We sell motion parts online to people who build small machines: labellers, pick-and-place heads, lab gear. Our 200 V drives sell well, but we have no motor for the smallest one. I want a small AC servo motor: 100 W, 0.318 N m at 3000 rpm, 0.96 N m in bursts, 4500 rpm at most. The drive expects 2000 lines a turn over one RS-485 pair with 5 V, and positions true to 0.1°. Plan on 50,000 a year and about 32 euros each to make, leads included.

It must fit the usual 40 mm mount: square flange, 30 h7 pilot 2.5 mm high, two M4 screws diagonally on a 46 mm circle, and an 8 h6 shaft reaching 25 mm out with a 3 x 3 x 14 key. There's 105 mm behind the mounting face. The cable side may reach 35 mm from the shaft axis; the rest stays inside the 40 mm square. 0.6 kg at most. Belts pull sideways with 78 N, 20 mm out from the mounting face, and the shaft sees 54 N along its axis either way. I want 20,000 hours at 3000 rpm under both. Customers bolt it to a 250 x 250 x 6 mm aluminium plate in 40 °C air. IP55 except at the shaft, and it must pass 1500 V to earth. The leads are about 0.3 m long: our 7 mm four-core cable with a 4-way 6.35 mm Mate-N-Lok plug, and our 6 mm screened cable with a 6-way 1394-style plug.

Returns eat our margin. People lift motors out of the box by the leads, so each lead must stand a 50 N pull. A damaged encoder lead must be swappable on the bench without setting the encoder again. The maker is an ordinary motor factory with moulding, grinding, welding, winding, presswork, casting, gear cutting, machining, sintering, plating and board assembly in house or nearby, and the usual bearing, magnet and cable suppliers.

The designer's answer:

## What the shaft and the drive ask for

Rated power checks: 0.318 N m × 314 rad/s = 100 W. The body must stay inside the flange and leave room for M4 heads, so I take 38 mm across, with two corners cut back for those screws and two full ones for tie screws.

With bearing centres 61 mm apart and the belt 23.5 mm ahead of the front one:
- front bearing: 78 × 84.5/61 = 108 N
- rear bearing: 78 × 23.5/61 = 30 N, plus all axial load
- shaft bending at the 8 mm front journal: 78 × 23.5 / 50.3 mm³ = 36 MPa; times 3 for notches that is about 110 MPa, against some 250 MPa that C45 stands in rotating bending

## Main choices

| Question | Chosen | Loses, and why |
|---|---|---|
| Stator | Twelve separate teeth, wound open, then closed into a ring | One-piece ring: a winding needle would have to work through slot openings of 1.0 mm |
| Housing | Extruded frame between two cast brackets | One cast can: 1° of draft over 52 mm takes 0.9 mm a side, more than half of the 1.5 mm wall |
| Feedback | Optical disc | Magnetic sensor: a stray field of 1 % turns the reading by up to 0.57°, against 0.1° allowed |
| Fixed bearing | Rear | Front: 70 mm of steel shaft in aluminium at 60 K rise shifts the disc 0.046 mm, a quarter of the optical gap |
| Magnets | Two 8-pole rings | Sixteen arcs: more to place and bond, against the cost aim |

## Torque from a 19 mm rotor

A 1.5 mm frame wall leaves a 35 mm stator. Its bore is 19.6 mm and its stack 34 mm; the rotor is 19 mm, so the air gap is 0.3 mm. The shear on the rotor surface is 0.318 / (2π × 0.0095² × 0.034) = 16 kPa rated and 50 kPa at peak.

Each tooth has 82 turns of 0.25 mm wire, 2.5 ohm, with four coils in series per phase. I estimate 0.38 N m/A, so 0.87 A gives 0.33 N m. At 4500 rpm and 2.8 A, a phase needs 60 V of generated voltage plus 39 V across its 13.8 ohm at 117 °C. That is 171 V between lines before inductance, which has yet to be worked out against the 200 V.

Twelve slots and eight poles cog every 15°, so the two magnet rings sit 7.5° apart. At 4500 rpm the hoop stress in a ring is about 7600 × 471² × 0.0095² = 0.15 MPa, against some 80 MPa for NdFeB, so no sleeve is needed. Silicone adhesive, 0.1 mm a side, gives as the steel core grows.

The frame is shrunk on with 0.05 mm interference. That puts about 70,000 × 0.05/35 = 100 MPa into its wall, and about 0.014 mm is left at 90 K rise. The stator is potted first, so the tolerances of bore and stack must keep this fit tight.

## Heat and 1500 V

Copper loss at rated current is 3 × 0.87² × 10 = 23 W cold. I estimate the winding at 100 °C on a blackened plate and 117 °C on a bare one. Polyester film, 0.125 mm thick, wraps each coil and stands 1.5 mm out of the stack at both ends. Glass-filled nylon caps cover the end faces, and filled epoxy carries heat out and holds the wires still.

## Holding a 0.2 mm optical gap

A 626 bearing at the rear is clamped by a screwed plate. A 608 at the front slides in its seat, pushed rearward by a wave washer with about 30 N, which takes out the play. A full 54 N pull forward overcomes that preload, and the disc then moves toward the slit plate by the 626's axial play. The encoder housing centres in a register bored in the same chucking as the rear bearing seat. A graded shim under the disc hub sets the gap.

At the line track's 11 mm radius, a disc centred within 0.003 mm adds 0.016° of error. The hub is clamped at any angle. A test stand then writes the angle between index and magnets into the encoder, which saves a keyed hub and a manual setting.

## Leads that get pulled

Each lead leaves through a tray and a cap on one side. A steel clamp is crimped into the jacket, and ribs in the cap hold its two ears. At 50 N on the power lead, each ear, a folded loop of band, presses on its rib with 25 N over about 2 mm², or 13 MPa. Ahead of the clamp, a rubber bush seals the jacket.

From the middle of the cover, the encoder lead would cross over the power outlet and reach at least 31 + 6 = 37 mm from the shaft axis, against 35 allowed. So the encoder outlet sits 11.5 mm to one side, toward the cover's full corner and not the one cut back for a mounting screw, and its lead runs along the power outlet's bevelled side. The outlet overhangs the cover's rounded corner by about half a millimetre, but at 19.1 mm from the axis it stays inside the 40 mm square.

The three phases run through a window in the frame to a ring-shaped board soldered to the coil pins. The earth core goes through an open notch in the rear bracket to a lug on bare metal. The encoder wires are 65 mm long, so they plug into the main board with the cover off.

## Pieces at 50,000 a year

| Piece | Material | Process | What it asks of the shape |
|---|---|---|---|
| Brackets | A380 | Die-cast, fits turned | Draft, cored pockets |
| Frame | 6063-T6 | Extruded, sawn, bored | One outline for its whole length |
| Laminations | M400-50A, 0.5 mm | Progressive die | Dimples that lock the stack |
| Slot liners | PET film | Die-cut, folded | Straight folds |
| Tooth caps | PA6-GF30 V0 | Moulded | Parted at the stack face |
| Shaft | C45 | Turned, hardened, ground | Centres at both ends |
| Rotor core | 11SMnPb30 | Turned | A collar between the magnets |
| Bearing retainer | S355 | Stamped, tapped | Flat |
| Disc hub | Brass C360 | Turned | Disc seat finished from the nose |
| Encoder housing | PPS-GF40 | Moulded | Ribs centre it |
| Holder ring | PBT-GF30 | Moulded | Draft inside and out |
| Cover, outlet base, caps | PBT-GF30 V0 | Moulded | Slides for the hook openings in cover and base |
| Gasket, power bush | NBR | Die-cut | Flat |
| Main board, detector board, connection ring | FR4 | Circuit boards | Flat |
| Rating label | PET | Die-cut | Flat |
| Encoder bush | NBR | Moulded | Slanted bore |

Bearings, magnets, wave washer, key, glass disc, slit plate, photo array, emitter, connectors, clamps and screws are bought.

## Building and opening it

1. Wind the teeth, close them on a mandrel, solder the ring board and pot.
2. Shrink on the frame; fit the power outlet and solder its three phase cores.
3. Bond and magnetise the rotor; slip on the retainer, press on the rear bearing and screw the bracket to the retainer.
4. Guide the rotor in between centres; fit the front bearing and bracket; tighten two M3 x 60 tie screws and the earth lug.
5. Fit the encoder housing, shim, hub, disc, dust ring and main board.
6. Plug in the encoder lead, close the cover, teach the angle and fit the outlet's cap.

To swap the encoder lead, part the sealant under its cap with a blade, take off cap and cover, then unplug it. Disc, read head and stored angle stay untouched.

## Check against the brief

| Target | Verdict |
|---|---|
| 0.318 N m at 3000 rpm, on the plate in 40 °C air | To be tested; estimate 0.33, winding at 100 to 117 °C |
| 0.96 N m peak | To be tested; estimate about 1.0, a thin margin; if short, the drive must give more than 2.8 A |
| 4500 rpm | To be tested; 171 V hot, before inductance |
| 2000 lines over RS-485 | To be tested: the disc has 2000 lines, but processor and transceiver aren't on the modelled board yet, and the firmware is still to be written |
| 0.1° | To be tested, also with 54 N pulling the shaft forward; the 626's greatest axial play must first be set against the 0.2 mm gap |
| Flange, pilot, screws, shaft, key | Met: 40 mm, 29.99 x 2.5, 4.3 holes on 46, 7.995 x 25, 3 x 3 x 14. Open: 7 mm M4 heads clear the collar's root by only about 0.04 mm, less than their 0.15 mm play in the holes, so the collar must be cut back there |
| 105 mm behind the face | Met: 94.6 mm over the cover screw heads |
| 35 mm on the cable side | Met: the housing reaches 31 mm; the encoder lead's centre runs up to 31.3 mm out, so with half of its 6 mm it reaches 34.3 mm, and the 7 mm power lead, about 31.2 mm out at the mounting face, 34.7 mm |
| 40 mm square elsewhere | Met: flange 40 mm |
| 0.6 kg | Met: 0.50 kg with leads |
| 20,000 h under 78 N and 54 N | To be tested; estimate 24,000 h, set by the 626; grease life when hot is still to be worked out |
| IP55, 1500 V | To be tested |
| 50 N on each lead | To be tested |
| Leads and plugs | Met: both about 0.3 m as drawn, 7 and 6 mm cable, 4-way and 6-way plugs |
| Encoder lead swap | Met: the 6 mm wide plug passes the cover's 10 mm window |
| 32 euros | Not costed, which needs quotes before release; served by the extruded frame, cast brackets, ring magnets and taught angle |

Still open: a bare mounting plate leaves the winding only 13 K below the 130 °C that its polyester film stands, on an estimate. If a heat run comes closer, the liners need PEN film.

Trade-offs I accept:
- There is no oil seal, so the shaft gap is open.
- The power lead is soldered inside, so replacing it means dismantling the motor.

design.py (build123d, millimetres) builds the pieces and their assembly, and ends with product, the parts list, where each made piece names the folder of its shop programs. Its other words: bodies: what moves as one, the first standing still; joins: how the copies of a body hold; joints: a tree, each at 0 in the pose drawn; flexible: thin and springy; cables: drawn only; order: each copy with the way it comes from, and how far; show: about six seconds of the product at work; stands: false if it is held, hung or bolted down; mounted: what a wall, door or bench holds; part_of: the larger machine; in_place: wound, tied or threaded where it sits; yearly: how many are made in a year; spec: the ratings, loads, sizes and flows of such a product; drives: what moves each axis; tools: tool points with their payload. Part 1 of 2:

FILE: design.py
"""AC servo motor, 40 mm frame, 100 W, 200 V, 3000 rpm, with a serial 2000-line optical encoder.

The motor's pieces share one origin: z runs along the shaft from the mounting face to the rear,
and +x points to the cable outlets.
"""
from dataclasses import dataclass
from math import cos, lcm, radians, sin, tan

from build123d import *


# Mounting face: 40 mm servo flange with a 30 h7 pilot and two M4 screws on a 46 circle
FLANGE, FLANGE_T, FLANGE_R, COLLAR_BLEND = 40, 5, 1.5, 0.35
PILOT_D, PILOT_H = 29.99, 2.5
MOUNT_R, MOUNT_D, MOUNT_ANGLE = 23, 4.3, 135

# Body: a square with two full corners for the tie screws and two cut back for the mounting screws
BODY, LOBE_R, BLEND_R = 38, 3, 12
FRAME_Z, SEAM_Z, END_Z = 9.5, 61.5, 94.5
TIE_R, TIE_ANGLE, TIE_DEPTH = 20.6, 45, 7.2
FRONT_BORE, REAR_BORE, SPIGOT_H, SPIGOT_WALL, SPIGOT_PLAY = 34.2, 35.1, 2, 1.6, 0.04
LABEL, LABEL_AT = (30, 15, 0.1), (-6.5, 35)
LEAD_IN, PRESS = 0.3, 0.02
CAST_DRAFT, CORE_DRAFT, DRAFT, PIN_DRAFT = 3, 5, 1.5, 0.5
CLEAR = {2: 2.4, 2.5: 2.9, 3: 3.4}
PITCH = {2: 0.4, 2.5: 0.45, 3: 0.5}
PLASTIC_PITCH = -0.98  # negative: the screw forms its own thread

# Bearings: a 608 floats in front on a wave washer, a 626 is clamped behind
# At 78 N across and 54 N along the shaft, with the preload, the 626 lasts 24,000 h at 3000 rpm
FRONT_BEARING, REAR_BEARING = (8, 22, 7), (6, 19, 6)
FRONT_BEARING_Z, REAR_BEARING_Z = 0, 61.5
REAR_FLOOR_Z = REAR_BEARING_Z + REAR_BEARING[2]
FRONT_SEAT_D, REAR_SEAT_D, WAVE_GAP = 22.02, 19.01, 1.2
REAR_WEB_Z = REAR_BEARING_Z + 0.15  # the outer ring stands proud of the web, so that the retainer clamps it at any width
FRONT_BOSS_D, FRONT_BOSS_Z, FRONT_WEB_Z, SHAFT_HOLE = 26.4, 7.5, 3.5, 8.6
REAR_BOSS_D, REAR_BOSS_Z, PLATE_Z, REGISTER_D, PAD_D, PAD_DEPTH = 23.4, 69.5, 64.5, 16, 5.6, 6.2
RETAINER_T, RETAINER_R, RETAINER_ANGLE = 2.5, 12.4, 145
RETAINER_SPAN, RETAINER_EAR, RETAINER_WAIST = (17, 14.4), 3, 11
WAVE = (16, 21.6, 0.25, 2)  # bore, outside, strip, free height: 30 N in its gap

# Shaft: 8 h6 with a DIN 6885 key
SHAFT_D, TIP_Z = 7.995, -25
KEY_W, KEY_L, KEY_Z, KEY_DEPTH, KEYWAY_W = 3, 14, -16, 1.8, 2.98  # a P9 seat
JOURNAL_OVER, COLLAR_D, NECK_D, TAIL_D, TAIL_Z = 0.006, 11, 8.4, 5.98, 76
CORE_SEAT_D, CORE_SEAT_L, CORE_GUIDE_D = 10.025, 14, 9.99  # the core slides over the guide and is pressed onto the seat with 8 kN
CENTRE_D, TAIL_CENTRE_D, TAIL_HOLE, TAIL_THREAD = 2.5, 3.5, 8, 6.2

# Stator: 12 wound segments of 0.5 mm sheet
TEETH, SHEET, STACK_Z, STACK = 12, 0.5, 17, 34
SHEETS = round(STACK / SHEET)
STATOR_D, STATOR_ID, TOOTH_W, YOKE_X, SHOE_X, SHOE_TIP = 35, 19.6, 2.6, 15.2, 10.7, (10.2, 2.05)
SHRINK_FIT = 0.05  # the frame goes on at 160 C, and is still 0.014 tight when the motor is 90 K warm
STATOR_BORE, SEAT_END_Z = STATOR_D - SHRINK_FIT, STACK_Z + STACK + 0.5
TONGUE_R, TONGUE_AT, ROOT_R, PEG_X, PEG_D, PEG_L = 0.3, 16.5, 0.3, 15.6, 0.9, 1.4
INTERLOCKS, INTERLOCK_D, INTERLOCK_H = (11.4, 13.8), 1, 0.25
LINER_T, LINER_R, LINER_OVER, LINER_LAP, LINER_AIR = 0.125, 0.15, 1.5, 1.6, 0.01
SADDLE_R, CHEEK_H, CHEEK_T, CHEEK_W = 0.5, 4.4, (0.8, 1.5), (5, 6.4)
SADDLE_H = LINER_OVER + SADDLE_R
COIL_X, COIL_BUILD, COIL_WIRE, COIL_OHMS = (SHOE_X + LINER_T, YOKE_X - LINER_T), (1.5, 2), 0.25, 2.5
COIL_PIN, COIL_PIN_AT, COIL_PIN_Z, COIL_PIN_SEAT_D, WIRE_SLOT = (0.4, 4.2), (YOKE_X + CHEEK_T[1] / 2, 1.3), 1.6, 0.5, (1.3, 1)
RING_Z, RING_T, RING_D, RING_ID = STACK_Z + STACK + CHEEK_H, 1, 33.8, 20.2
PHASE_R, PHASE_HOLE, COIL_PIN_HOLE = 11.5, 0.9, 0.7
POTTING_D, POTTING_ID, POTTING_COVER = (34.1, 34.6), (19.7, 27.4), (1, 0.9)  # at the front, at the rear

# Rotor: two 8-pole ring magnets, their poles half a cogging period apart; a collar parts them, so that they don't leak into each other
POLES, MAGNET_D, MAGNET_ID, MAGNET_L = 8, 19, 15, 17
MAGNET_SKEW = 180 / lcm(TEETH, POLES)
MAGNET_GLUE = 0.1  # a side: beads of silicone adhesive, cured at 80 C in a centring sleeve, give as the steel grows
CORE_BORE, CORE_COLLAR_D, CORE_COLLAR = 10, 16.4, 1
CORE_L = 2 * MAGNET_L + CORE_COLLAR

# Rear cover
COVER_WALL, COVER_END, COVER_DRAFT, COVER_R = 1.3, 1.6, 0.8, 2.2
GASKET_T, GASKET_GAP, COVER_PLAY = 0.8, 0.6, 0.1  # the cover seats on the posts and leaves the gap
COVER_Z = SEAM_Z + GASKET_GAP
POST_R, POST_ANGLE, NOTCH_Z, NOTCH_W, NOTCH_SLOPE, NOTCH_BLEND = 16.5, 60, 92.5, 6.2, 30, (0.8, 0.5)
POST_D, POST_Z, POST_DEPTH, TUBE_WEB, COVER_SCREW_L = 5.2, 72, 6.8, 2.4, 25
EARTH_R, EARTH_ANGLE, EARTH_TURN, EARTH_WAY, EARTH_WAY_W = 13.4, 30, -38, (14.6, -4), 3.2
EARTH_LUG = (5.5, 0.5, 5, 2.1, 5)  # tongue, its thickness, reach to the barrel, barrel, height
EARTH_WASHER = (3.2, 6, 0.4)  # DIN 6798 A, pressed flat

# Encoder
DECK_Z, DECK_T, DECK_D, RIM_H = 74.5, 1.5, 27, 0.8
DECK_HOLE, SLEEVE_D, SLEEVE_ID, SLEEVE_Z, CRUSH_RIBS, CRUSH_RIB = 9.4, 16.8, 13.6, 67.7, 6, (0.8, 0.15)
LEG_R, LEG_ANGLE, LEG_W, LEG_WALL, WELL_D = 14.8, 90, 4.8, 1.1, 4.4
EAR_R, EAR_ANGLE, EAR_D, TAPPING_PILOT = 14.6, 120, 4.6, 1.75
DISC_D, DISC_ID, DISC_Z, DISC_T, HUB_FLANGE_D, HUB_FLANGE_T, HUB_END_Z = 24, 9, 77, 1, 12, 1.5, 79
DISC_PLAY, DETECTOR_PLAY = 0.2, 0.3  # room to set the disc and the read head optically before they are bonded
LINE_R, POLE_TRACKS, HUB_AIR = 11, (9.5, 9, 8.5), 0.5
SHIM = (6.1, 8, 0.4)  # picked from 0.1 to 0.7 thick, to set the disc 0.2 above the slit plate
OPTIC_R, ARRAY, ARRAY_T, SLIT_T = 9.7, 4, 0.9, 0.6
DETECTOR_T, DETECTOR_X, DETECTOR_W, DETECTOR_PEG, DETECTOR_HOLE = 0.8, 6.2, 12, (7.8, 4.4), 1.2
HOLDER_ID, POCKET_Z, POCKET_W = 25, 78.6, 5.8
BOARD_Z, BOARD_T, BOARD_D, BOARD_HOLE, BOARD_NOTCH = 83.7, 1.6, 33.8, 2.4, 3.4
HEADER_X, HEADER_PINS, HEADER_PITCH, HEADER_HOLE, HEADER_PIN, HEADER_TAIL = 14.8, 8, 1.27, 0.65, 0.4, 0.7
HEADER_W, HEADER_H, HEADER_MATE, HEADER_SOCKET_H, HEADER_CONTACT, BOARD_SCREW_L = 2.1, 2.5, 4.5, 4.4, (0.9, 4), 16
LED, LED_FLANGE, LED_PITCH, LED_HOLE = (3, 3.8, 5.2), 1, 2.54, 0.9
SOCKET_AT, SOCKET, SOCKET_ROOM, LEAD_PLUG_L = (8.5, 1), (4.25, 7, 2.9), (3, 5.2, 1.9), 2  # JST SH, 5 ways
LOOP_R, LOOP_Z = 8.5, 90  # the encoder wires' slack lies in a loop over the main board


@dataclass(frozen=True)
class Outlet:
    """A cable outlet: a tray on the body and a cap that hooks into its front wall and takes two screws at the rear."""
    front: float
    hood_end: float
    rear: float
    width: float
    floor: float
    split: float
    top: float
    shoulder: float
    cable_x: float
    cable_d: float
    slant: float
    screw_seat: float
    hook_y: float
    aside: float = 0  # along y, toward the cover's full corner

    @property
    def place(self):
        """An outlet's pieces are drawn in the shaft's plane, and moved aside from there."""
        return Pos(0, self.aside, 0)

    @property
    def screw_z(self):
        return (self.hood_end + self.rear) / 2

    def lead_at(self, depth):
        """The lead's centre, so far behind the front face."""
        return self.cable_x - depth * tan(radians(self.slant)), 0, self.front + depth

    @property
    def lead_way(self):
        return sin(radians(self.slant)), 0, -cos(radians(self.slant))

    @property
    def ear_room(self):
        """What an ear of the lead's clamp takes along x and along z."""
        lean = radians(self.slant)
        return CLAMP_EAR[0] * cos(lean) + CLAMP_L * sin(lean), CLAMP_L * cos(lean) + CLAMP_EAR[0] * sin(lean)

    @property
    def clamp_depth(self):
        return OUTLET_WALL + BUSH_L + JAW_T + self.ear_room[1] / 2

    @property
    def jacket_depth(self):
        return self.clamp_depth + CLAMP_L / 2 + 0.3


POWER = Outlet(front=47.5, hood_end=62, rear=67, width=20, floor=20.3, split=25.2, top=31, shoulder=28.4, cable_x=25.2, cable_d=7, slant=0, screw_seat=27.4, hook_y=4.8)
SIGNAL = Outlet(front=75.4, hood_end=88.6, rear=93.6, width=15, floor=18.8, split=22, top=29, shoulder=26.6, cable_x=24.6, cable_d=6, slant=25, screw_seat=23.3, hook_y=3.3, aside=11.5)
OUTLET_WALL, OUTLET_R, LUG_T, CAP_SCREW_Y, CAP_SCREW_L, GUSSET_W = 1.3, 2, 2.2, 4.2, 7, 2.4
HOOD_SLOPE, HOOD_BEVEL, HOOD_DROP = 58, 55, 1.7
BUSH_L, BUSH_T, BUSH_SQUEEZE, BUSH_GRIP, CABLE_PLAY = 2.3, 2, 0.3, 0.5, 0.6
CLAMP_L, CLAMP_T, CLAMP_BITE, CLAMP_EAR, JAW_T, JAW_PLAY = 2.2, 0.5, 0.3, (1.6, 2.4), 1.2, 0.1
HOOK_W, HOOK_TOE, HOOK_DROP, HOOK_PLAY, HOOK_SLIDE = 1.5, (1.2, 0.9), 1.3, 0.15, 1.6
CHIMNEY_X, CHIMNEY_WALL, CHIMNEY_PLAY = 17.8, 0.8, 0.2
WINDOW_Z, WINDOW, BASE_SCREW_Y, SIGNAL_WINDOW = 58.3, (8.8, 4.1), 6.5, (84.1, 8.2, 10)

# Plugs
PLUG_PITCH, PLUG_BODY, PLUG_TUBE = 6.35, (26, 14.5, 7), (5, 10)  # Universal Mate-N-Lok, 4 ways
PLUG_RIB, CONTACT, CONTACT_Y = (13.5, 2.2, 2), (3.6, 3, 2.1, 20), 3
POWER_LATCH = [(-0.1, -2.4), (1.8, -2.4), (1.8, -10), (3.3, -10), (3.3, 1), (2.4, 7), (1.2, 7), (1.2, 4.5), (1.8, 4), (1.8, -1), (-0.1, -1)]
BUTTON_H, NOSE_SUNK, NOSE_TIP, SHELL_T, SEAM_W = 6, 5, 2, 0.3, 0.2
NOSE_WAYS = (-1.5, 0.8, 3.1)  # three contacts a side
CASE, CASE_WAIST, CASE_TAIL, CASE_OVER, NOSE = (16, 33, 12), 13, 14.6, 18.8, (11, 10.3, 6.4)
SLEEVE_L, BAND_L, BAND_T, BAND_LAP, CORE_D, WIRE_D = 18, 4.2, 0.3, 1, 1.6, 0.7

MIN_Z = (Align.CENTER, Align.CENTER, Align.MIN)
MAX_Z = (Align.CENTER, Align.CENTER, Align.MAX)


def polar(radius, angle):
    return radius * cos(radians(angle)), radius * sin(radians(angle))


def pair(radius, angle):
    """Two places opposite each other."""
    return [polar(radius, angle), polar(radius, angle + 180)]


def level(z):
    return Plane.XY.offset(z)


def side(x):
    """A plane that faces the outlets' way; its own x is the motor's y, and its own y the motor's z."""
    return Plane.YZ.offset(x)


def half_section(points):
    """The face that revolves about z, from (diameter, z) corners."""
    with BuildSketch(Plane.XZ) as sketch:
        with BuildLine():
            Polyline([(d / 2, z) for d, z in points], close=True)
        make_face()
    return sketch.sketch


def drilled(d, top, depth):
    """Half section of a blind hole that ends in a 140 degree drill point."""
    return [(0, top), (d, top), (d, top - depth), (0, top - depth - d / 2 * tan(radians(20)))]


def body_corners(inset=0):
    """Corners of the body's section, each with its radius."""
    half = BODY / 2 - inset
    cut, lobe, blend = half * tan(radians(22.5)), LOBE_R - inset, BLEND_R - inset
    return [(half, half, lobe), (-cut, half, blend), (-half, cut, blend), (-half, -half, lobe), (cut, -half, blend), (half, -cut, blend)]


def rounded(corners):
    """A face from (x, y, radius) corners."""
    with BuildSketch() as sketch:
        with BuildLine():
            Polyline([corner[:2] for corner in corners], close=True)
        make_face()
        for x, y, radius in corners:
            if radius:
                fillet(sketch.vertices().sort_by_distance((x, y, 0))[0], radius)
    face = sketch.sketch.face()
    return face if face.normal_at().Z > 0 else -face


def body_section(z, inset=0):
    return level(z) * rounded(body_corners(inset))


def cone(d, z0, z1, draft=DRAFT):
    """Half section of a boss or core pin that is d across at z0 and narrows toward z1."""
    return half_section([(0, z0), (d, z0), (d - 2 * abs(z1 - z0) * tan(radians(draft)), z1), (0, z1)])


def turned(section):
    """A solid of revolution about z, to be placed and added or cut."""
    with BuildPart() as solid:
        revolve(section, Axis.Z)
    return solid.part


# Housing

def front_bracket_body():
    """Flange, pilot, collar, spigot and bearing boss, before any hole is cut."""
    spigot, top = FRONT_BORE - SPIGOT_PLAY, FRAME_Z + SPIGOT_H
    mouth, lean, collar = spigot - 2 * SPIGOT_WALL, tan(radians(CORE_DRAFT)), FRAME_Z - FLANGE_T
    with BuildPart() as bracket:
        with BuildSketch():
            RectangleRounded(FLANGE, FLANGE, FLANGE_R)
        extrude(amount=FLANGE_T, taper=DRAFT)
        fillet(bracket.edges().group_by(Axis.Z)[-1], 0.4)
        extrude(body_section(FLANGE_T, -collar * tan(radians(DRAFT))), amount=collar, taper=DRAFT)
        back = bracket.faces().filter_by(Plane.XY).filter_by_position(Axis.Z, FLANGE_T - 0.01, FLANGE_T + 0.01)[0]
        fillet(back.inner_wires()[0].edges(), COLLAR_BLEND)
        revolve(half_section([(0, FRAME_Z), (spigot, FRAME_Z), (spigot, top - LEAD_IN), (spigot - 2 * LEAD_IN, top), (0, top)]), Axis.Z)
        revolve(half_section([(0, 0), (PILOT_D, 0), (PILOT_D, LEAD_IN - PILOT_H), (PILOT_D - 2 * LEAD_IN, -PILOT_H), (0, -PILOT_H)]), Axis.Z)
        with BuildSketch(Plane.XZ) as pocket:  # cored round the bearing boss
            Polygon((0, top), (0, FRONT_BOSS_Z), (FRONT_BOSS_D / 2 - (FRONT_BOSS_Z - FRONT_WEB_Z) * lean, FRONT_BOSS_Z), (FRONT_BOSS_D / 2, FRONT_WEB_Z),
                    (mouth / 2 - (top - FRONT_WEB_Z) * lean, FRONT_WEB_Z), (mouth / 2, top), align=None)
            fillet(pocket.vertices().group_by(Axis.Y)[0], 0.8)
        revolve(axis=Axis.Z, mode=Mode.SUBTRACT)
    return bracket.part


def make_front_bracket():
    floor = FRONT_BEARING_Z - WAVE_GAP
    with BuildPart() as bracket:
        add(front_bracket_body())
        revolve(half_section([(0, -PILOT_H), (SHAFT_HOLE, -PILOT_H), (SHAFT_HOLE, floor), (FRONT_SEAT_D, floor), (FRONT_SEAT_D, FRONT_BOSS_Z - LEAD_IN),
                              (FRONT_SEAT_D + 2 * LEAD_IN, FRONT_BOSS_Z), (0, FRONT_BOSS_Z)]), Axis.Z, mode=Mode.SUBTRACT)
        with PolarLocations(MOUNT_R, 2, MOUNT_ANGLE):
            Hole(MOUNT_D / 2)
        with PolarLocations(TIE_R, 2, TIE_ANGLE):
            add(turned(half_section(drilled(3, FRAME_Z, TIE_DEPTH))), mode=Mode.SUBTRACT)
    return bracket.part


def make_frame():
    with BuildPart() as frame:
        extrude(body_section(FRAME_Z), amount=SEAM_Z - FRAME_Z)
        revolve(half_section([(0, FRAME_Z), (FRONT_BORE + 2 * LEAD_IN, FRAME_Z), (FRONT_BORE, FRAME_Z + LEAD_IN), (FRONT_BORE, STACK_Z), (STATOR_BORE, STACK_Z),
                              (STATOR_BORE, SEAT_END_Z), (REAR_BORE, SEAT_END_Z + 1), (REAR_BORE, SEAM_Z - LEAD_IN), (REAR_BORE + 2 * LEAD_IN, SEAM_Z),
                              (0, SEAM_Z)]), Axis.Z, mode=Mode.SUBTRACT)
        with PolarLocations(TIE_R, 2, TIE_ANGLE):
            Hole(CLEAR[3] / 2)
        with BuildSketch(side(BODY / 2)):  # window for the power cores, between the outlet's two M2 threads
            with Locations((0, WINDOW_Z)):
                SlotOverall(*WINDOW)
                with GridLocations(2 * BASE_SCREW_Y, 0, 2, 1):
                    Circle(2 / 2)
        extrude(amount=-5, mode=Mode.SUBTRACT)
    return frame.part


EARTH_AT = polar(EARTH_R, EARTH_ANGLE)


def bearing_boss(top):
    """The rear bracket's bearing boss, with ribs that end in the pads for the retainer's, the encoder's and the earth screws."""
    with BuildPart() as boss:
        revolve(cone(REAR_BOSS_D, PLATE_Z, top, CAST_DRAFT), Axis.Z)
        for start, end, width in ((*pair(RETAINER_R, RETAINER_ANGLE), PAD_D), (*pair(LEG_R, LEG_ANGLE), LEG_W + 0.3), ((0, 0), EARTH_AT, PAD_D + 0.4)):
            with BuildSketch(level(PLATE_Z)):
                SlotCenterPoint((Vector(start) + Vector(end)) / 2, end, width)
            extrude(amount=top - PLATE_Z, taper=CAST_DRAFT)
    return boss.part


def earth_notch(top=PLATE_Z, bottom=SEAM_Z - SPIGOT_H):
    """Open to the plate's edge, so that the bracket passes the earth core and its lug without threading."""
    with BuildPart() as notch:
        with BuildSketch(level(top)):
            SlotCenterPoint((BODY / 2, EARTH_WAY[1]), EARTH_WAY, EARTH_WAY_W + 2 * (top - PLATE_Z) * tan(radians(CAST_DRAFT)))
        extrude(amount=top - bottom, dir=(0, 0, -1), taper=CAST_DRAFT)
    return notch.part


def rear_plate():
    """The plate and its spigot, which is hollow round the retainer."""
    spigot, nose = REAR_BORE - SPIGOT_PLAY, SEAM_Z - SPIGOT_H
    inner = spigot - 2 * SPIGOT_WALL
    with BuildPart() as plate:
        extrude(body_section(SEAM_Z, COVER_WALL + COVER_PLAY), amount=PLATE_Z - SEAM_Z, taper=CAST_DRAFT)
        revolve(half_section([(0, nose), (0, SEAM_Z), (spigot, SEAM_Z), (spigot, nose + LEAD_IN), (spigot - 2 * LEAD_IN, nose)]), Axis.Z)
        revolve(half_section([(0, nose), (inner, nose), (inner, REAR_WEB_Z), (0, REAR_WEB_Z)]), Axis.Z, mode=Mode.SUBTRACT)
    return plate.part


def make_rear_bracket():
    with BuildPart() as bracket:
        add(rear_plate())
        add(bearing_boss(REAR_BOSS_Z))
        with PolarLocations(POST_R, 2, POST_ANGLE):
            add(turned(cone(POST_D + 0.4, PLATE_Z, POST_Z, CAST_DRAFT)))
            add(turned(half_section(drilled(2.5, POST_Z, POST_DEPTH))), mode=Mode.SUBTRACT)
        add(earth_notch(), mode=Mode.SUBTRACT)
        revolve(half_section([(0, REAR_WEB_Z), (REAR_SEAT_D + 2 * LEAD_IN, REAR_WEB_Z), (REAR_SEAT_D, REAR_WEB_Z + LEAD_IN), (REAR_SEAT_D, REAR_FLOOR_Z),
                              (REGISTER_D, REAR_FLOOR_Z), (REGISTER_D, REAR_BOSS_Z - LEAD_IN), (REGISTER_D + 2 * LEAD_IN, REAR_BOSS_Z), (0, REAR_BOSS_Z)]),
                Axis.Z, mode=Mode.SUBTRACT)
        for places, d in ((pair(TIE_R, TIE_ANGLE), CLEAR[3]), (pair(RETAINER_R, RETAINER_ANGLE), CLEAR[2.5])):
            with Locations(*[(x, y, PLATE_Z) for x, y in places]):
                Hole(d / 2)
        for places, d in ((pair(LEG_R, LEG_ANGLE), 2), ([EARTH_AT], 3)):
            with Locations(*places):
                add(turned(half_section(drilled(d, REAR_BOSS_Z, PAD_DEPTH))), mode=Mode.SUBTRACT)
    return bracket.part


def make_earth_seal():
    """Silicone that closes the notch round the earth core, against dust from the motor."""
    with BuildPart() as seal:
        add(earth_notch(bottom=REAR_WEB_Z))
        add(rear_plate(), mode=Mode.INTERSECT)
        with Locations((*EARTH_WAY, PLATE_Z)):
            Hole(CORE_D / 2)
    return seal.part


def retainer_corners():
    """A rhombus with rounded corners, lying along x."""
    return [(RETAINER_SPAN[0], 0, RETAINER_EAR), (0, RETAINER_SPAN[1], RETAINER_WAIST), (-RETAINER_SPAN[0], 0, RETAINER_EAR), (0, -RETAINER_SPAN[1], RETAINER_WAIST)]


def make_retainer():
    with BuildPart() as retainer:
        extrude(rounded(retainer_corners()), amount=RETAINER_T)
        Hole(REGISTER_D / 2)
        with PolarLocations(RETAINER_R, 2):
            Hole(2.5 / 2)
    return retainer.part


def make_gasket():
    with BuildPart() as gasket:
        extrude(body_section(0), amount=GASKET_T)
        extrude(body_section(0, COVER_WALL + COVER_PLAY / 2), amount=GASKET_T, mode=Mode.SUBTRACT)
    return gasket.part


def make_label():
    with BuildPart() as label:
        with BuildSketch():
            RectangleRounded(LABEL[0], LABEL[1], 1.5)
        extrude(amount=LABEL[2])
    return label.part


def cover_skin():
    with BuildPart() as skin:
        extrude(body_section(COVER_Z), amount=END_Z - COVER_Z, taper=COVER_DRAFT)
        fillet(skin.edges().group_by(Axis.Z)[-1], COVER_R)
    return skin.part


def cover_room():
    with BuildPart() as room:
        extrude(body_section(COVER_Z, COVER_WALL), amount=END_Z - COVER_END - COVER_Z, taper=COVER_DRAFT)
        fillet(room.edges().group_by(Axis.Z)[-1], COVER_R - COVER_WALL)
    return room.part


def notch_plan(z, width):
    """A U round a cover screw that opens to the side wall."""
    x, y = polar(POST_R, POST_ANGLE)
    with BuildSketch(level(z)) as plan:
        with Locations((x, y + POST_D)):
            SlotCenterToCenter(2 * POST_D, width, rotation=90)
    return plan.sketch


def cover_fittings():
    """Inside the cover: screw tubes tied to the wall, floors under the notches, pads behind the cap screws."""
    ceiling, (x, y) = END_Z - COVER_END + 0.5, polar(POST_R, POST_ANGLE)
    grown = 2 * (ceiling - POST_Z) * tan(radians(PIN_DRAFT + 0.1))
    with BuildPart() as tube:
        with Locations((x, y)):
            add(turned(cone(POST_D + grown, ceiling, POST_Z, PIN_DRAFT + 0.1)))
        with BuildSketch(level(ceiling)):
            with Locations((x, y + POST_D / 2)):
                Rectangle(TUBE_WEB + grown, POST_D)
        extrude(amount=ceiling - POST_Z - 0.5, dir=(0, 0, -1), taper=PIN_DRAFT + 0.1)
        mouth = NOTCH_W + 2 * (END_Z - NOTCH_Z) * tan(radians(NOTCH_SLOPE))
        loft([notch_plan(NOTCH_Z - COVER_END, NOTCH_W + COVER_WALL), notch_plan(ceiling, mouth + 2 * COVER_WALL)])
    with BuildPart() as fittings:
        with PolarLocations(0, 2):
            add(tube.part)
        with BuildSketch(level(ceiling)):
            with Locations(*[(SIGNAL.screw_seat - CAP_SCREW_L + 0.7, SIGNAL.aside + y) for y in (-CAP_SCREW_Y, CAP_SCREW_Y)]):
                RectangleRounded(EAR_D, EAR_D, 0.8)
        extrude(amount=ceiling - SIGNAL.screw_z + EAR_D / 2, dir=(0, 0, -1), taper=DRAFT)
    return fittings.part


def cover_notches():
    with BuildPart() as notch:
        extrude(notch_plan(NOTCH_Z, NOTCH_W), amount=END_Z - NOTCH_Z + 1, taper=-NOTCH_SLOPE)
        fillet(notch.edges().group_by(Axis.Z)[0], NOTCH_BLEND[0])
    with BuildPart() as notches:
        with PolarLocations(0, 2):
            add(notch.part)
    return notches.part


def cover_screw_holes():
    grown = 2 * (NOTCH_Z - POST_Z) * tan(radians(PIN_DRAFT))
    with BuildPart() as holes:
        with PolarLocations(POST_R, 2, POST_ANGLE):
            add(turned(cone(CLEAR[2.5] - 0.1 + grown, POST_Z, NOTCH_Z, PIN_DRAFT)))
    return holes.part


def signal_tray():
    """The encoder outlet's pedestal, moulded with the cover."""
    return tray_block(SIGNAL, SIGNAL.floor - 2, past=0.7)


def signal_hollow():
    """The pedestal's hollow, with the window that the lead's plug passes."""
    z, length, width = SIGNAL_WINDOW
    with BuildPart() as hollow:
        add(tray_hollow(SIGNAL))
        with BuildSketch(side(SIGNAL.floor)):
            with Locations((0, z)):
                RectangleRounded(width, length, 1)
        extrude(amount=2.6, dir=(-1, 0, 0), taper=DRAFT)
    return hollow.part


def make_cover():
    with BuildPart() as cover:
        add(cover_skin())
        add(cover_notches(), mode=Mode.SUBTRACT)
        fillet(cover.edges(Select.NEW), NOTCH_BLEND[1])
        add(SIGNAL.place * signal_tray())
        add(cover_room() - cover_fittings(), mode=Mode.SUBTRACT)
        add(cover_screw_holes(), mode=Mode.SUBTRACT)
        add(SIGNAL.place * signal_hollow(), mode=Mode.SUBTRACT)
        add(SIGNAL.place * hook_eyes(SIGNAL), mode=Mode.SUBTRACT)
    return cover.part


# Cable outlets

def outlet_plan(outlet, x, rear, inset=0):
    with BuildSketch(side(x)) as plan:
        with Locations((0, (outlet.front + rear) / 2)):
            RectangleRounded(outlet.width - 2 * inset, rear - outlet.front - 2 * inset, OUTLET_R - inset)
    return plan.sketch


def tray_block(outlet, foot, past=0):
    """A tray's outside: it narrows from its foot to the split, or from the split to its foot when it is a piece of its own."""
    with BuildPart() as block:
        rise = outlet.split - foot
        if past:
            extrude(outlet_plan(outlet, foot, outlet.rear + past, -rise * tan(radians(DRAFT))), amount=rise, taper=DRAFT)
        else:
            extrude(outlet_plan(outlet, outlet.split, outlet.rear), amount=rise, dir=(-1, 0, 0), taper=DRAFT)
    return block.part


def cable_way(outlet, toward):
    """The opening in the front wall: round at the cable, straight from there to beyond the split."""
    lean = outlet.cable_d / 2 * (1 / cos(radians(outlet.slant)) - 1) + OUTLET_WALL / 2 * tan(radians(outlet.slant))
    with BuildPart() as way:
        with BuildSketch(level(outlet.front - 1)):
            with Locations((outlet.lead_at(OUTLET_WALL / 2)[0] + toward * (outlet.cable_d / 2 - lean), 0)):
                SlotCenterToCenter(outlet.cable_d, outlet.cable_d + CABLE_PLAY)
        extrude(amount=OUTLET_WALL + 1.3)
    return way.part


def hook_section(outlet, play=0):
    """Both hooks, seen from the front: a leg, and a toe that points outward and bears on its top."""
    near, far, toe = outlet.hook_y - play, outlet.hook_y + HOOK_W + play, outlet.split - HOOK_DROP
    foot, tip = toe - HOOK_TOE[0] - play, far + HOOK_TOE[1]
    with BuildSketch() as hooks:
        add(rounded([(outlet.split, near, 0), (outlet.split, far, 0), (toe, far, 0), (toe, tip, 0), (foot, tip, 0), (foot, near, 0)]))
        mirror(about=Plane.XZ)
    return hooks.sketch


def hook_eyes(outlet, lead=1):
    """The two openings in a tray's front wall that the cap's hooks slide into."""
    with BuildPart() as eyes:
        extrude(level(outlet.front - lead) * hook_section(outlet, HOOK_PLAY), amount=lead + OUTLET_WALL + 0.6, dir=(0, 0, 1))
    return eyes.part


def tray_hollow(outlet):
    """A tray's inside, with the screw bosses and their pilot holes."""
    depth = outlet.split - outlet.floor
    with BuildPart() as hollow:
        extrude(outlet_plan(outlet, outlet.split, outlet.rear, OUTLET_WALL), amount=depth, dir=(-1, 0, 0), taper=DRAFT)
        with BuildSketch(side(outlet.floor)):
            with Locations(*[(way * (CAP_SCREW_Y + EAR_D), outlet.screw_z + EAR_D / 2) for way in (-1, 1)]):
                RectangleRounded(3 * EAR_D, 2 * EAR_D, EAR_D / 2)
        extrude(amount=depth, taper=DRAFT, mode=Mode.SUBTRACT)
        add(cable_way(outlet, 1))
        with Locations(*[side(outlet.split).location * Pos(y, outlet.screw_z) for y in (-CAP_SCREW_Y, CAP_SCREW_Y)]):
            add(turned(cone(TAPPING_PILOT, 0, outlet.screw_seat - outlet.split - CAP_SCREW_L - 0.6, PIN_DRAFT)))
    return hollow.part


def power_base_holes():
    """The chimney's bore, for the four cores side by side, and the two screw holes."""
    with BuildPart() as holes:
        with BuildSketch(side(POWER.floor)):
            with Locations((0, WINDOW_Z)):
                SlotOverall(*[size - CHIMNEY_PLAY - 2 * CHIMNEY_WALL for size in WINDOW])
        extrude(amount=POWER.floor - CHIMNEY_X, dir=(-1, 0, 0), taper=PIN_DRAFT)
        with BuildSketch(side(POWER.floor)):
            with Locations((-BASE_SCREW_Y, WINDOW_Z), (BASE_SCREW_Y, WINDOW_Z)):
                Circle(CLEAR[2] / 2)
        extrude(amount=-2.5)
    return holes.part


def make_power_base():
    with BuildPart() as base:
        add(tray_block(POWER, BODY / 2 - 3))
        extrude(body_section(FRAME_Z), amount=SEAM_Z - FRAME_Z, mode=Mode.SUBTRACT)
        extrude(body_section(SEAM_Z, -COVER_PLAY), amount=END_Z - SEAM_Z, mode=Mode.SUBTRACT)
        with BuildSketch(side(BODY / 2 + 0.5)):  # a chimney lines the frame's window and locates the base
            with Locations((0, WINDOW_Z)):
                SlotOverall(*[size - CHIMNEY_PLAY for size in WINDOW])
        extrude(amount=BODY / 2 + 0.5 - CHIMNEY_X, dir=(-1, 0, 0), taper=PIN_DRAFT)
        add(tray_hollow(POWER), mode=Mode.SUBTRACT)
        add(power_base_holes(), mode=Mode.SUBTRACT)
        add(hook_eyes(POWER), mode=Mode.SUBTRACT)
    return base.part


def hood_section(outlet, inset=0):
    """What the bevels along a hood leave of it, seen from the front."""
    half, top, foot = outlet.width / 2, outlet.top - inset, outlet.floor - 1
    bevel = tan(radians(HOOD_BEVEL))
    shoulder = outlet.shoulder - inset / sin(radians(HOOD_BEVEL))
    crown = half - (top - shoulder) * bevel
    return rounded([(foot, -half - 1, 0), (shoulder - 1 / bevel, -half - 1, 0), (top, -crown, 2), (top, crown, 2), (shoulder - 1 / bevel, half + 1, 0), (foot, half + 1, 0)])


def hood_side(outlet, inset=0):
    """What the slope at a hood's rear leaves of it, seen from the side."""
    slope, foot = tan(radians(HOOD_SLOPE)), outlet.split
    knee = outlet.hood_end - HOOD_DROP * slope - inset / cos(radians(HOOD_SLOPE))
    corners = [(foot, outlet.front - 1, 0), (outlet.top + 1, outlet.front - 1, 0), (outlet.top + 1, knee - slope, 0), (foot, knee + (outlet.top - foot) * slope, 0)]
    return Plane.XZ * rounded(corners)


def hood(outlet, inset=0):
    with BuildPart() as solid:
        extrude(outlet_plan(outlet, outlet.split, outlet.hood_end, inset), amount=outlet.top - outlet.split + 1, taper=DRAFT)
        extrude(level(outlet.front - 1) * hood_section(outlet, inset), amount=outlet.rear - outlet.front, mode=Mode.INTERSECT)
        extrude(hood_side(outlet, inset), amount=outlet.width, both=True, mode=Mode.INTERSECT)
    return solid.part


def cap_jaws(outlet):
    """On each side, two ribs take an ear of the lead's clamp between them and a web lies over it; they dip into the tray, and the front one backs the bush."""
    (x, _, z), (high, long) = outlet.lead_at(outlet.clamp_depth), outlet.ear_room
    near, far = outlet.cable_d / 2 + CLAMP_T, outlet.width / 2 - OUTLET_WALL
    ribs = ((z - (long + JAW_T) / 2, outlet.floor + 0.4), (z + (long + JAW_T) / 2 + JAW_PLAY, x - high / 2))
    with BuildPart() as jaws:
        with BuildSketch(side(outlet.split)):
            with Locations(*[(near, middle) for middle, _ in ribs]):
                Rectangle(far - near + OUTLET_WALL, JAW_T, align=(Align.MIN, Align.CENTER))
        extrude(amount=outlet.top - outlet.split, taper=-PIN_DRAFT)
        with BuildSketch(side(x + high / 2 + JAW_PLAY)):
            with Locations((near + 0.3, z)):
                Rectangle(JAW_T, long + JAW_T, align=(Align.MIN, Align.CENTER))
        extrude(amount=outlet.top - x, taper=-PIN_DRAFT)
        add(hood(outlet, OUTLET_WALL / 2), mode=Mode.INTERSECT)
        for middle, foot in ribs:
            with BuildSketch(side(outlet.split)):
                with Locations((near, middle)):
                    Rectangle(far - near - 2 * JAW_PLAY, JAW_T, align=(Align.MIN, Align.CENTER))
            extrude(amount=outlet.split - foot, dir=(-1, 0, 0), taper=PIN_DRAFT)
        mirror(about=Plane.XZ)
    return jaws.part


def cap_hooks(outlet):
    """They hold the cap's front down against the bush."""
    with BuildPart() as hooks:
        extrude(level(outlet.front + HOOK_PLAY) * hook_section(outlet), amount=OUTLET_WALL - HOOK_PLAY, dir=(0, 0, 1))
        nose = hooks.edges().group_by(Axis.Z)[0].filter_by(Axis.Y)
        chamfer(nose.filter_by_position(Axis.X, outlet.split - HOOK_DROP - 0.01, outlet.split - HOOK_DROP + 0.01), LEAD_IN)
    return hooks.part


def make_cap(outlet):
    with BuildPart() as cap:
        extrude(outlet_plan(outlet, outlet.split, outlet.rear), amount=LUG_T, taper=DRAFT)
        with BuildSketch(side(outlet.split)):
            with Locations((0, outlet.screw_z - 1.5)):
                Rectangle(GUSSET_W, outlet.rear - outlet.hood_end + 2)
        extrude(amount=outlet.top - outlet.split - 0.5, taper=DRAFT)
        extrude(hood_side(outlet), amount=outlet.width, both=True, mode=Mode.INTERSECT)
        with BuildSketch(side(outlet.split)):  # a boss gives each screw's head a full, flat seat where the lug slopes away
            with Locations((-CAP_SCREW_Y, outlet.screw_z), (CAP_SCREW_Y, outlet.screw_z)):
                Circle(EAR_D / 2)
        extrude(amount=outlet.screw_seat - outlet.split, taper=DRAFT)
        add(hood(outlet))
        add(hood(outlet, OUTLET_WALL), mode=Mode.SUBTRACT)
        add(cable_way(outlet, -1), mode=Mode.SUBTRACT)
        add(cap_jaws(outlet))
        add(cap_hooks(outlet))
        with BuildSketch(side(outlet.split)):
            with Locations((-CAP_SCREW_Y, outlet.screw_z), (CAP_SCREW_Y, outlet.screw_z)):
                Circle(BOARD_HOLE / 2)
        extrude(amount=LUG_T, mode=Mode.SUBTRACT)
        if outlet.screw_seat < outlet.split + LUG_T:
            with BuildSketch(side(outlet.screw_seat)):
                with Locations(*[(y, outlet.screw_z + WELL_D / 2) for y in (-CAP_SCREW_Y, CAP_SCREW_Y)]):
                    SlotCenterToCenter(WELL_D, WELL_D, rotation=90)
            extrude(amount=LUG_T, mode=Mode.SUBTRACT)
    return cap.part


def make_power_cap():
    return make_cap(POWER)


def make_signal_cap():
    return SIGNAL.place * make_cap(SIGNAL)


def make_bush(outlet):
    """A rubber block, taller and wider than its room and tight on the jacket, to which it is bonded as a seal."""
    z = outlet.front + OUTLET_WALL + (BUSH_L - BUSH_T) / 2
    with BuildPart() as bush:
        with BuildSketch(level(z)):
            with Locations((outlet.floor, 0)):
                Rectangle(outlet.top - outlet.floor, outlet.width - 2 * (OUTLET_WALL - BUSH_SQUEEZE), align=(Align.MIN, Align.CENTER))
        extrude(amount=BUSH_T)
        extrude(level(z) * hood_section(outlet, OUTLET_WALL - BUSH_SQUEEZE), amount=BUSH_T, mode=Mode.INTERSECT)
        with Locations(Plane(outlet.lead_at(0), z_dir=outlet.lead_way).location):
            Hole((outlet.cable_d - BUSH_GRIP) / 2)
    return bush.part


def make_power_bush():
    return make_bush(POWER)


def make_signal_bush():
    return SIGNAL.place * make_bush(SIGNAL)


def make_lead_clamp(outlet):
    """A steel band, crimped into the jacket by its two ears; the cap's jaws hold these against pull, push and twist."""
    bore = outlet.cable_d / 2 - CLAMP_BITE
    with BuildPart() as clamp:
        with BuildSketch():
            Circle(bore + CLAMP_T)
            SlotOverall(outlet.cable_d + 2 * CLAMP_EAR[1], CLAMP_EAR[0], rotation=90)
            offset(amount=-CLAMP_T, mode=Mode.SUBTRACT)
        extrude(amount=CLAMP_L / 2, both=True)
    return clamp.part


# Stator

def lamination_face():
    """One T: the tooth lies along x, with a tongue on one side of its yoke and a groove on the other."""
    seam, half, (tip_x, tip_y) = 180 / TEETH, TOOTH_W / 2, SHOE_TIP
    flank = [(STATOR_ID / 2 - 1, tip_y, 0), (tip_x, tip_y, TONGUE_R), (SHOE_X, half, ROOT_R), (YOKE_X, half, ROOT_R),
             (YOKE_X, YOKE_X * tan(radians(seam)), 0), (*polar(STATOR_D / 2 + 2, seam), 0)]
    with BuildSketch() as sheet:
        add(rounded([(x, -y, r) for x, y, r in flank] + flank[::-1]))
        Circle(STATOR_D / 2, mode=Mode.INTERSECT)
        Circle(STATOR_ID / 2, mode=Mode.SUBTRACT)
        with Locations(polar(TONGUE_AT, seam)):
            Circle(TONGUE_R)
        with Locations(polar(TONGUE_AT, -seam)):
            Circle(TONGUE_R + 0.02, mode=Mode.SUBTRACT)
    return sheet.sketch


def make_lamination():
    """Two half-sheared dimples lock each sheet to the next in the die, so that a segment leaves the press as one stack."""
    with BuildPart() as lamination:
        extrude(lamination_face(), amount=SHEET)
        with Locations((PEG_X, 0)):
            Hole(PEG_D / 2)
        with Locations(*[(x, 0, SHEET) for x in INTERLOCKS]):
            Cylinder(INTERLOCK_D / 2, INTERLOCK_H, align=MIN_Z)
        with Locations(*[(x, 0) for x in INTERLOCKS]):
            Cylinder(INTERLOCK_D / 2, INTERLOCK_H, align=MIN_Z, mode=Mode.SUBTRACT)
    return lamination.part


def slot_side(x, films, gaps=1):
    """The point at x that lies so many films and air gaps short of the slot's middle."""
    seam = radians(180 / TEETH)
    return x, x * tan(seam) - (films * LINER_T + gaps * LINER_AIR) / cos(seam)


def liner_path(inside):
    """A face of the film, from the short flap's end over shoe, tooth and yoke to the long flap's end."""
    t = LINER_T * inside
    return [slot_side(SHOE_X + LINER_LAP, 1 + inside, 2), slot_side(SHOE_X + t, 1 + inside, 2), (SHOE_X + t, TOOTH_W / 2 + t),
            (YOKE_X - t, TOOTH_W / 2 + t), slot_side(YOKE_X - t, inside), slot_side(SHOE_X, inside)]


def make_slot_liner():
    """A film that stands out of the stack at both ends. Its flaps stand open for winding and then lap over the coil, which they part from the iron and the next phase."""
    outer, inner = [[(*corner, radius if 0 < k < 5 else 0) for k, corner in enumerate(liner_path(inside))] for inside, radius in ((0, LINER_R + LINER_T), (1, LINER_R))]
    with BuildPart() as liner:
        extrude(rounded(outer + inner[::-1]), amount=STACK / 2 + LINER_OVER, both=True)
    return liner.part


COIL_PINS = [(COIL_PIN_AT[0], way * COIL_PIN_AT[1]) for way in (-1, 1)]


def make_tooth_cap():
    """A saddle between two cheeks, which the liners lap. A peg and the stack's dimples locate it; the outer cheek takes the coil's pins."""
    with BuildPart() as cap:
        with Locations(((SHOE_X + YOKE_X) / 2, 0)):
            Box(YOKE_X - SHOE_X + CHEEK_T[0], TOOTH_W, SADDLE_H, align=MIN_Z)
        fillet(cap.edges().filter_by(Axis.X).group_by(Axis.Z)[-1], SADDLE_R)
        with BuildSketch():
            with Locations((SHOE_X - CHEEK_T[0] / 2, 0)):
                RectangleRounded(CHEEK_T[0], CHEEK_W[0], 0.2)
            with Locations((YOKE_X + CHEEK_T[1] / 2, 0)):
                RectangleRounded(CHEEK_T[1], CHEEK_W[1], 0.2)
        extrude(amount=CHEEK_H, taper=PIN_DRAFT)
        with Locations((PEG_X, 0)):
            Cylinder(PEG_D / 2 - 0.05, PEG_L, align=MAX_Z)
        with Locations(*[(x, 0) for x in INTERLOCKS]):
            Cylinder(INTERLOCK_D / 2 + 0.05, INTERLOCK_H + 0.1, align=MIN_Z, mode=Mode.SUBTRACT)
        with Locations(*[(x, y, CHEEK_H) for x, y in COIL_PINS]):
            Box(CHEEK_T[1], *WIRE_SLOT, align=MAX_Z, mode=Mode.SUBTRACT)
            Cylinder(COIL_PIN_SEAT_D / 2, CHEEK_H - COIL_PIN_Z, align=MAX_Z, mode=Mode.SUBTRACT)
    return cap.part


def make_coil_pin():
    """Square: its corners cut into the cap's round seat, and its flats leave room for what they push aside."""
    with BuildPart() as pin:
        Box(COIL_PIN[0], *COIL_PIN, align=MIN_Z)
        chamfer(pin.edges().filter_by(Plane.XY), 0.1)
    return pin.part


def make_coil():
    """82 turns in layers, where the liner has room for 89 of the thickest grade 2 wire; each end is wrapped round a pin. Drawn as one body"""
    half, wall, lap = STACK / 2 + SADDLE_H, TOOTH_W / 2 + LINER_T, SHOE_X + LINER_LAP
    flank = [(*slot_side(COIL_X[0], 2, 2), LINER_R), (*slot_side(lap, 2, 2), 0), (*slot_side(lap, 1), 0), (*slot_side(COIL_X[1], 1), LINER_R)]
    with BuildPart() as coil:
        for x, build in zip(COIL_X, COIL_BUILD):
            with BuildSketch(side(x)):
                RectangleRounded(2 * slot_side(x, 0)[1], 2 * (half + build), build + SADDLE_R)
        loft()
        extrude(rounded([(x, -y, r) for x, y, r in flank] + flank[::-1]), amount=STACK, both=True, mode=Mode.INTERSECT)
        with BuildSketch(side(COIL_X[0])):
            RectangleRounded(2 * wall, 2 * half, SADDLE_R)
        extrude(amount=COIL_X[1] - COIL_X[0], mode=Mode.SUBTRACT)
        add([flip * make_slot_liner() for flip in BOTH_WAYS], mode=Mode.SUBTRACT)
        with BuildSketch(level(STACK / 2 + CHEEK_H - WIRE_SLOT[1])):
            with Locations(*COIL_PINS):
                RectangleRounded(COIL_PIN[0] + 2 * COIL_WIRE, COIL_PIN[0] + 2 * COIL_WIRE, COIL_WIRE)
                Rectangle(CHEEK_T[1], COIL_WIRE, align=(Align.MAX, Align.CENTER))
                Rectangle(COIL_PIN[0], COIL_PIN[0], mode=Mode.SUBTRACT)
        extrude(amount=2 * COIL_WIRE)
    return coil.part


def make_potting():
    """Filled epoxy, cast under vacuum on a mandrel: it covers the end turns, the pins and the ring's rim, and fills the slots."""
    end, ring = STACK / 2, STACK / 2 + CHEEK_H
    front, rear = -(end + SADDLE_H + COIL_BUILD[1] + POTTING_COVER[0]), ring + RING_T + POTTING_COVER[1]
    wound = [make_coil(), *[flip * Pos(0, 0, end) * make_tooth_cap() for flip in BOTH_WAYS], *[Pos(x, y, end + COIL_PIN_Z) * make_coil_pin() for x, y in COIL_PINS]]
    with BuildPart() as potting:
        revolve(half_section([(POTTING_ID[0], front), (POTTING_D[0], front), (POTTING_D[0], -end), (SHOE_X + YOKE_X, -end), (SHOE_X + YOKE_X, end), (POTTING_D[1], end),
                              (POTTING_D[1], rear), (POTTING_ID[1], rear), (POTTING_ID[1], ring + RING_T), (RING_D, ring + RING_T), (RING_D, ring), (POTTING_ID[0], ring)]), Axis.Z)
        with BuildSketch():
            RegularPolygon(YOKE_X, TEETH, major_radius=False, rotation=180 / TEETH)
            RegularPolygon(SHOE_X, TEETH, major_radius=False, rotation=180 / TEETH, mode=Mode.SUBTRACT)
        extrude(amount=end + LINER_OVER, both=True, mode=Mode.SUBTRACT)
        with BuildSketch():
            with PolarLocations(0, TEETH):
                add(lamination_face())
        extrude(amount=end, both=True, mode=Mode.SUBTRACT)
        for part in wound:
            with PolarLocations(0, TEETH):
                add(part, mode=Mode.SUBTRACT)
    return max(potting.solids(), key=lambda solid: solid.volume)


def pin_places(tooth):
    """Where the pins of that tooth's coil, its start and its end, come through the connection ring."""
    return [tuple(Vector(place).rotate(Axis.Z, tooth * 360 / TEETH))[:2] for place in COIL_PINS]


PHASE_TEETH = {"U": 2, "V": 1, "W": 0}
PHASE_PADS = {phase: polar(PHASE_R, tooth * 360 / TEETH) for phase, tooth in PHASE_TEETH.items()}


def make_connection_ring():
    with BuildPart() as ring:
        Cylinder(RING_D / 2, RING_T, align=MIN_Z)
        Hole(RING_ID / 2)
        with Locations(*[place for tooth in range(TEETH) for place in pin_places(tooth)]):
            Hole(COIL_PIN_HOLE / 2)
        with Locations(*PHASE_PADS.values()):
            Hole(PHASE_HOLE / 2)
    return ring.part


# Rotor

CORE_Z = STACK_Z + (STACK - CORE_L) / 2
COLLAR_Z = FRONT_BEARING_Z + FRONT_BEARING[2]
FRONT_JOURNAL, REAR_JOURNAL = FRONT_BEARING[0] + JOURNAL_OVER, REAR_BEARING[0] + JOURNAL_OVER
HUB_Z = REAR_FLOOR_Z + SHIM[2]

# (diameter, z) corners from the tip to the tail
SHAFT_PROFILE = [
    (SHAFT_D - 1, TIP_Z), (SHAFT_D, TIP_Z + 0.5), (SHAFT_D, FRONT_BEARING_Z - 0.5), (FRONT_JOURNAL, FRONT_BEARING_Z - 0.5), (FRONT_JOURNAL, COLLAR_Z),
    (COLLAR_D, COLLAR_Z), (COLLAR_D, CORE_Z), (CORE_SEAT_D, CORE_Z), (CORE_SEAT_D, CORE_Z + CORE_SEAT_L), (CORE_GUIDE_D, CORE_Z + CORE_SEAT_L),
    (CORE_GUIDE_D, CORE_Z + CORE_L), (NECK_D, CORE_Z + CORE_L + 2), (NECK_D, REAR_BEARING_Z), (REAR_JOURNAL, REAR_BEARING_Z),
    (REAR_JOURNAL, REAR_FLOOR_Z - 0.2), (TAIL_D, REAR_FLOOR_Z - 0.2), (TAIL_D, TAIL_Z - LEAD_IN), (TAIL_D - 2 * LEAD_IN, TAIL_Z)]
KEY_PLANE = Plane((0, KEY_DEPTH - SHAFT_D / 2, KEY_Z), x_dir=(0, 0, 1), z_dir=(0, -1, 0))


def make_shaft():
    with BuildPart() as shaft:
        revolve(half_section([(0, TIP_Z + CENTRE_D / 2 / tan(radians(30))), (CENTRE_D, TIP_Z), *SHAFT_PROFILE, (0, TAIL_Z)]), Axis.Z)
        revolve(half_section(drilled(3, TAIL_Z, TAIL_HOLE)), Axis.Z, mode=Mode.SUBTRACT)
        revolve(half_section([(0, TAIL_Z), (TAIL_CENTRE_D, TAIL_Z), (0, TAIL_Z - TAIL_CENTRE_D / 2 / tan(radians(30)))]), Axis.Z, mode=Mode.SUBTRACT)
        with BuildSketch(KEY_PLANE):
            SlotOverall(KEY_L, KEYWAY_W)
        extrude(amount=KEY_W, mode=Mode.SUBTRACT)
    return shaft.part


def make_key():
    with BuildPart() as key:
        with BuildSketch():
            SlotOverall(KEY_L, KEY_W)
        extrude(amount=KEY_W)
    return key.part


def make_rotor_core():
    seat, collar = MAGNET_ID - 2 * MAGNET_GLUE, MAGNET_L + CORE_COLLAR
    with BuildPart() as core:
        revolve(half_section([(CORE_BORE + 2 * LEAD_IN, 0), (seat - 2 * LEAD_IN, 0), (seat, LEAD_IN), (seat, MAGNET_L), (CORE_COLLAR_D, MAGNET_L), (CORE_COLLAR_D, collar),
                              (seat, collar), (seat, CORE_L - LEAD_IN), (seat - 2 * LEAD_IN, CORE_L), (CORE_BORE, CORE_L), (CORE_BORE, LEAD_IN)]), Axis.Z)
    return core.part


def make_ring_magnet():
    with BuildPart() as magnet:
        Cylinder(MAGNET_D / 2, MAGNET_L, align=MIN_Z)
        Hole(MAGNET_ID / 2)
        chamfer(magnet.edges().filter_by(GeomType.CIRCLE), LEAD_IN)
    return magnet.part


def make_bearing_ring(sizes, outer):
    bore, outside, width = sizes
    land, ball = bore + 0.32 * (outside - bore), 0.28 * (outside - bore)
    with BuildPart() as ring:
        if outer:
            seal, gap = outside - 0.2 * (outside - bore), land + 0.4
            revolve(half_section([(gap, 0.2), (seal, 0.2), (seal, 0), (outside - 0.6, 0), (outside, 0.3), (outside, width - 0.3), (outside - 0.6, width),
                                  (seal, width), (seal, width - 0.2), (gap, width - 0.2)]), Axis.Z)
            with Locations((0, 0, width / 2)):
                Torus((bore + outside) / 4, ball / 2)
        else:
            revolve(half_section([(bore + 0.6, 0), (land, 0), (land, width), (bore + 0.6, width), (bore, width - 0.3), (bore, 0.3)]), Axis.Z)
            with Locations((0, 0, width / 2)):
                Torus((bore + outside) / 4, ball / 2 + 0.02, mode=Mode.SUBTRACT)
    return ring.part


def make_wave_washer():
    """Three waves, drawn at their free height."""
    inside, outside, thickness, height = WAVE
    rise = (height - thickness) / 2
    rims = [Edge.make_spline([(*polar(d / 2, a), rise * (1 + sin(radians(3 * a)))) for a in range(0, 360, 10)], periodic=True) for d in (inside, outside)]
    with BuildPart() as washer:
        add(Solid.extrude(Face.make_surface_from_curves(*rims), (0, 0, thickness)))
    return washer.part


# Encoder

DETECTOR_PEGS = [(-DETECTOR_PEG[0], way * DETECTOR_PEG[1]) for way in (-1, 1)]
HEADER_PLACES = [(-HEADER_X, (pin - (HEADER_PINS - 1) / 2) * HEADER_PITCH) for pin in range(HEADER_PINS)]
HEADER_NETS = "A B Z U V W +5V GND"
LED_PLACES = [(-OPTIC_R, way * LED_PITCH / 2) for way in (-1, 1)]
WELL_Z = REAR_BOSS_Z + DECK_T


def housing_holes():
    """The deck's hole, each leg's pocket, screw bay and screw hole, and the pilot holes of the two ears."""
    bay, top = LEG_R - WELL_D / 2, DECK_Z + RIM_H
    with BuildPart() as holes:
        revolve(cone(DECK_HOLE, DECK_Z, DECK_Z - DECK_T, DRAFT), Axis.Z)
        with BuildSketch(level(WELL_Z)):
            with PolarLocations(bay + WELL_D, 2, LEG_ANGLE):
                Rectangle(2 * WELL_D, LEG_W + 0.4)
            with PolarLocations((SLEEVE_D / 2 + bay - LEG_WALL) / 2, 2, LEG_ANGLE):
                RectangleRounded(bay - LEG_WALL - SLEEVE_D / 2, LEG_W - 2 * LEG_WALL, 0.5)
        extrude(amount=top - WELL_Z, taper=-1)
        with PolarLocations(LEG_R, 2, LEG_ANGLE):
            add(turned(cone(CLEAR[2], WELL_Z, REAR_BOSS_Z, 1)))
        with PolarLocations(EAR_R, 2, EAR_ANGLE):
            add(turned(cone(TAPPING_PILOT + 0.05, DECK_Z, REAR_BOSS_Z, PIN_DRAFT)))
    return holes.part


def make_encoder_housing():
    """Deck, sleeve, legs and ears. Ribs centre its pilot without play in the register that is bored with the bearing seat; its screws lie outside the disc."""
    under, rim, foot = DECK_Z - DECK_T, HOLDER_ID - 0.2, REAR_BOSS_Z
    with BuildPart() as housing:
        revolve(cone(DECK_D, DECK_Z, under), Axis.Z)
        revolve(cone(SLEEVE_D, under, foot, 1), Axis.Z)
        revolve(cone(REGISTER_D - 2 * CRUSH_RIB[1], foot, SLEEVE_Z, 1), Axis.Z)
        with BuildSketch(level(SLEEVE_Z)):
            with PolarLocations((REGISTER_D + PRESS - CRUSH_RIB[0]) / 2, CRUSH_RIBS):
                Circle(CRUSH_RIB[0] / 2)
        extrude(amount=foot - SLEEVE_Z)
        with BuildSketch(level(under)):
            SlotCenterToCenter(2 * LEG_R, LEG_W, rotation=LEG_ANGLE)
        extrude(amount=under - foot, dir=(0, 0, -1), taper=1)
        revolve(cone(SLEEVE_ID, SLEEVE_Z, under, 1), Axis.Z, mode=Mode.SUBTRACT)
        with PolarLocations(EAR_R, 2, EAR_ANGLE):
            add(turned(cone(EAR_D, DECK_Z, foot, 1)))
        with BuildSketch(level(DECK_Z)):  # four arcs centre the holder ring
            Circle(rim / 2)
            Circle(rim / 2 - 1, mode=Mode.SUBTRACT)
            Rectangle(DECK_D, DETECTOR_W + 0.4, mode=Mode.SUBTRACT)
            Rectangle(DECK_D, LEG_W + 2, rotation=LEG_ANGLE, mode=Mode.SUBTRACT)
        extrude(amount=RIM_H)
        with Locations(*[(x, y, DECK_Z) for x, y in DETECTOR_PEGS]):
            Cylinder((DETECTOR_HOLE - DETECTOR_PLAY) / 2, RIM_H, align=MIN_Z)
        add(housing_holes(), mode=Mode.SUBTRACT)
    return housing.part


def holder_holes():
    """The emitter's stepped bore and the two screw holes."""
    with BuildPart() as holes:
        with Locations((-OPTIC_R, 0)):
            add(turned(cone(LED[0] + 0.2, BOARD_Z, POCKET_Z, PIN_DRAFT + 0.1)))
            add(turned(cone(LED[1] + 0.2, BOARD_Z, BOARD_Z - LED_FLANGE)))
        with PolarLocations(EAR_R, 2, EAR_ANGLE):
            add(turned(cone(BOARD_HOLE + 0.1, BOARD_Z, DECK_Z, PIN_DRAFT + 0.1)))
    return holes.part


def holder_room():
    """The ring's inside and the notch over the detector board."""
    with BuildPart() as room:
        revolve(cone(HOLDER_ID, DECK_Z, BOARD_Z, PIN_DRAFT + 0.1), Axis.Z)
        with Locations((-DECK_D / 2, 0, DECK_Z)):
            Box(DETECTOR_W / 2, DETECTOR_W + 0.4, DETECTOR_T + 0.1, align=MIN_Z)
    return room.part


def make_holder_ring():
    with BuildPart() as ring:
        revolve(cone(DECK_D, DECK_Z, BOARD_Z, PIN_DRAFT + 0.1), Axis.Z)
        with PolarLocations(EAR_R, 2, EAR_ANGLE):
            add(turned(cone(EAR_D, DECK_Z, BOARD_Z, PIN_DRAFT + 0.1)))
        add(holder_room(), mode=Mode.SUBTRACT)
        add(emitter_pocket())
        add(holder_holes(), mode=Mode.SUBTRACT)
    return ring.part


def emitter_pocket():
    """The block that carries the emitter over the disc."""
    with BuildPart() as pocket:
        with BuildSketch(level(BOARD_Z)):
            with Locations((-OPTIC_R - POCKET_W / 2, 0)):
                SlotCenterToCenter(POCKET_W, POCKET_W)
        extrude(amount=BOARD_Z - POCKET_Z, dir=(0, 0, -1), taper=1)
        with Locations((0, 0, POCKET_Z)):
            Cylinder((HOLDER_ID + DECK_D) / 4, BOARD_Z - POCKET_Z, align=MIN_Z, mode=Mode.INTERSECT)
    return pocket.part


def make_hub():
    under, pilot, bore, floor = DISC_Z - HUB_FLANGE_T, DISC_ID - DISC_PLAY, REAR_BEARING[0], TAIL_Z + HUB_AIR
    with BuildPart() as hub:
        revolve(half_section([(bore + 2 * LEAD_IN, HUB_Z), (NECK_D, HUB_Z), (NECK_D, under), (HUB_FLANGE_D, under), (HUB_FLANGE_D, DISC_Z), (pilot, DISC_Z),
                              (pilot, HUB_END_Z - LEAD_IN), (pilot - 2 * LEAD_IN, HUB_END_Z), (CLEAR[3], HUB_END_Z), (CLEAR[3], floor), (bore, floor),
                              (bore, HUB_Z + LEAD_IN)]), Axis.Z)
    return hub.part


def make_code_disc():
    """Windows etched in the chromium: the line track, and inside it three pole tracks of four arcs each."""
    with BuildPart() as disc:
        Cylinder(DISC_D / 2, DISC_T, align=MIN_Z)
        Hole(DISC_ID / 2)
        with BuildSketch():
            with PolarLocations(LINE_R, 80):
                Rectangle(0.9, 0.4)
            with Locations((LINE_R - 0.9, 0)):
                Rectangle(0.4, 0.3)
            for track, radius in enumerate(POLE_TRACKS):
                for pole in range(4):
                    SlotArc(Edge.make_circle(radius, start_angle=90 * pole + 30 * track, end_angle=90 * pole + 30 * track + 45), 0.3)
        extrude(amount=0.05, mode=Mode.SUBTRACT)
    return disc.part
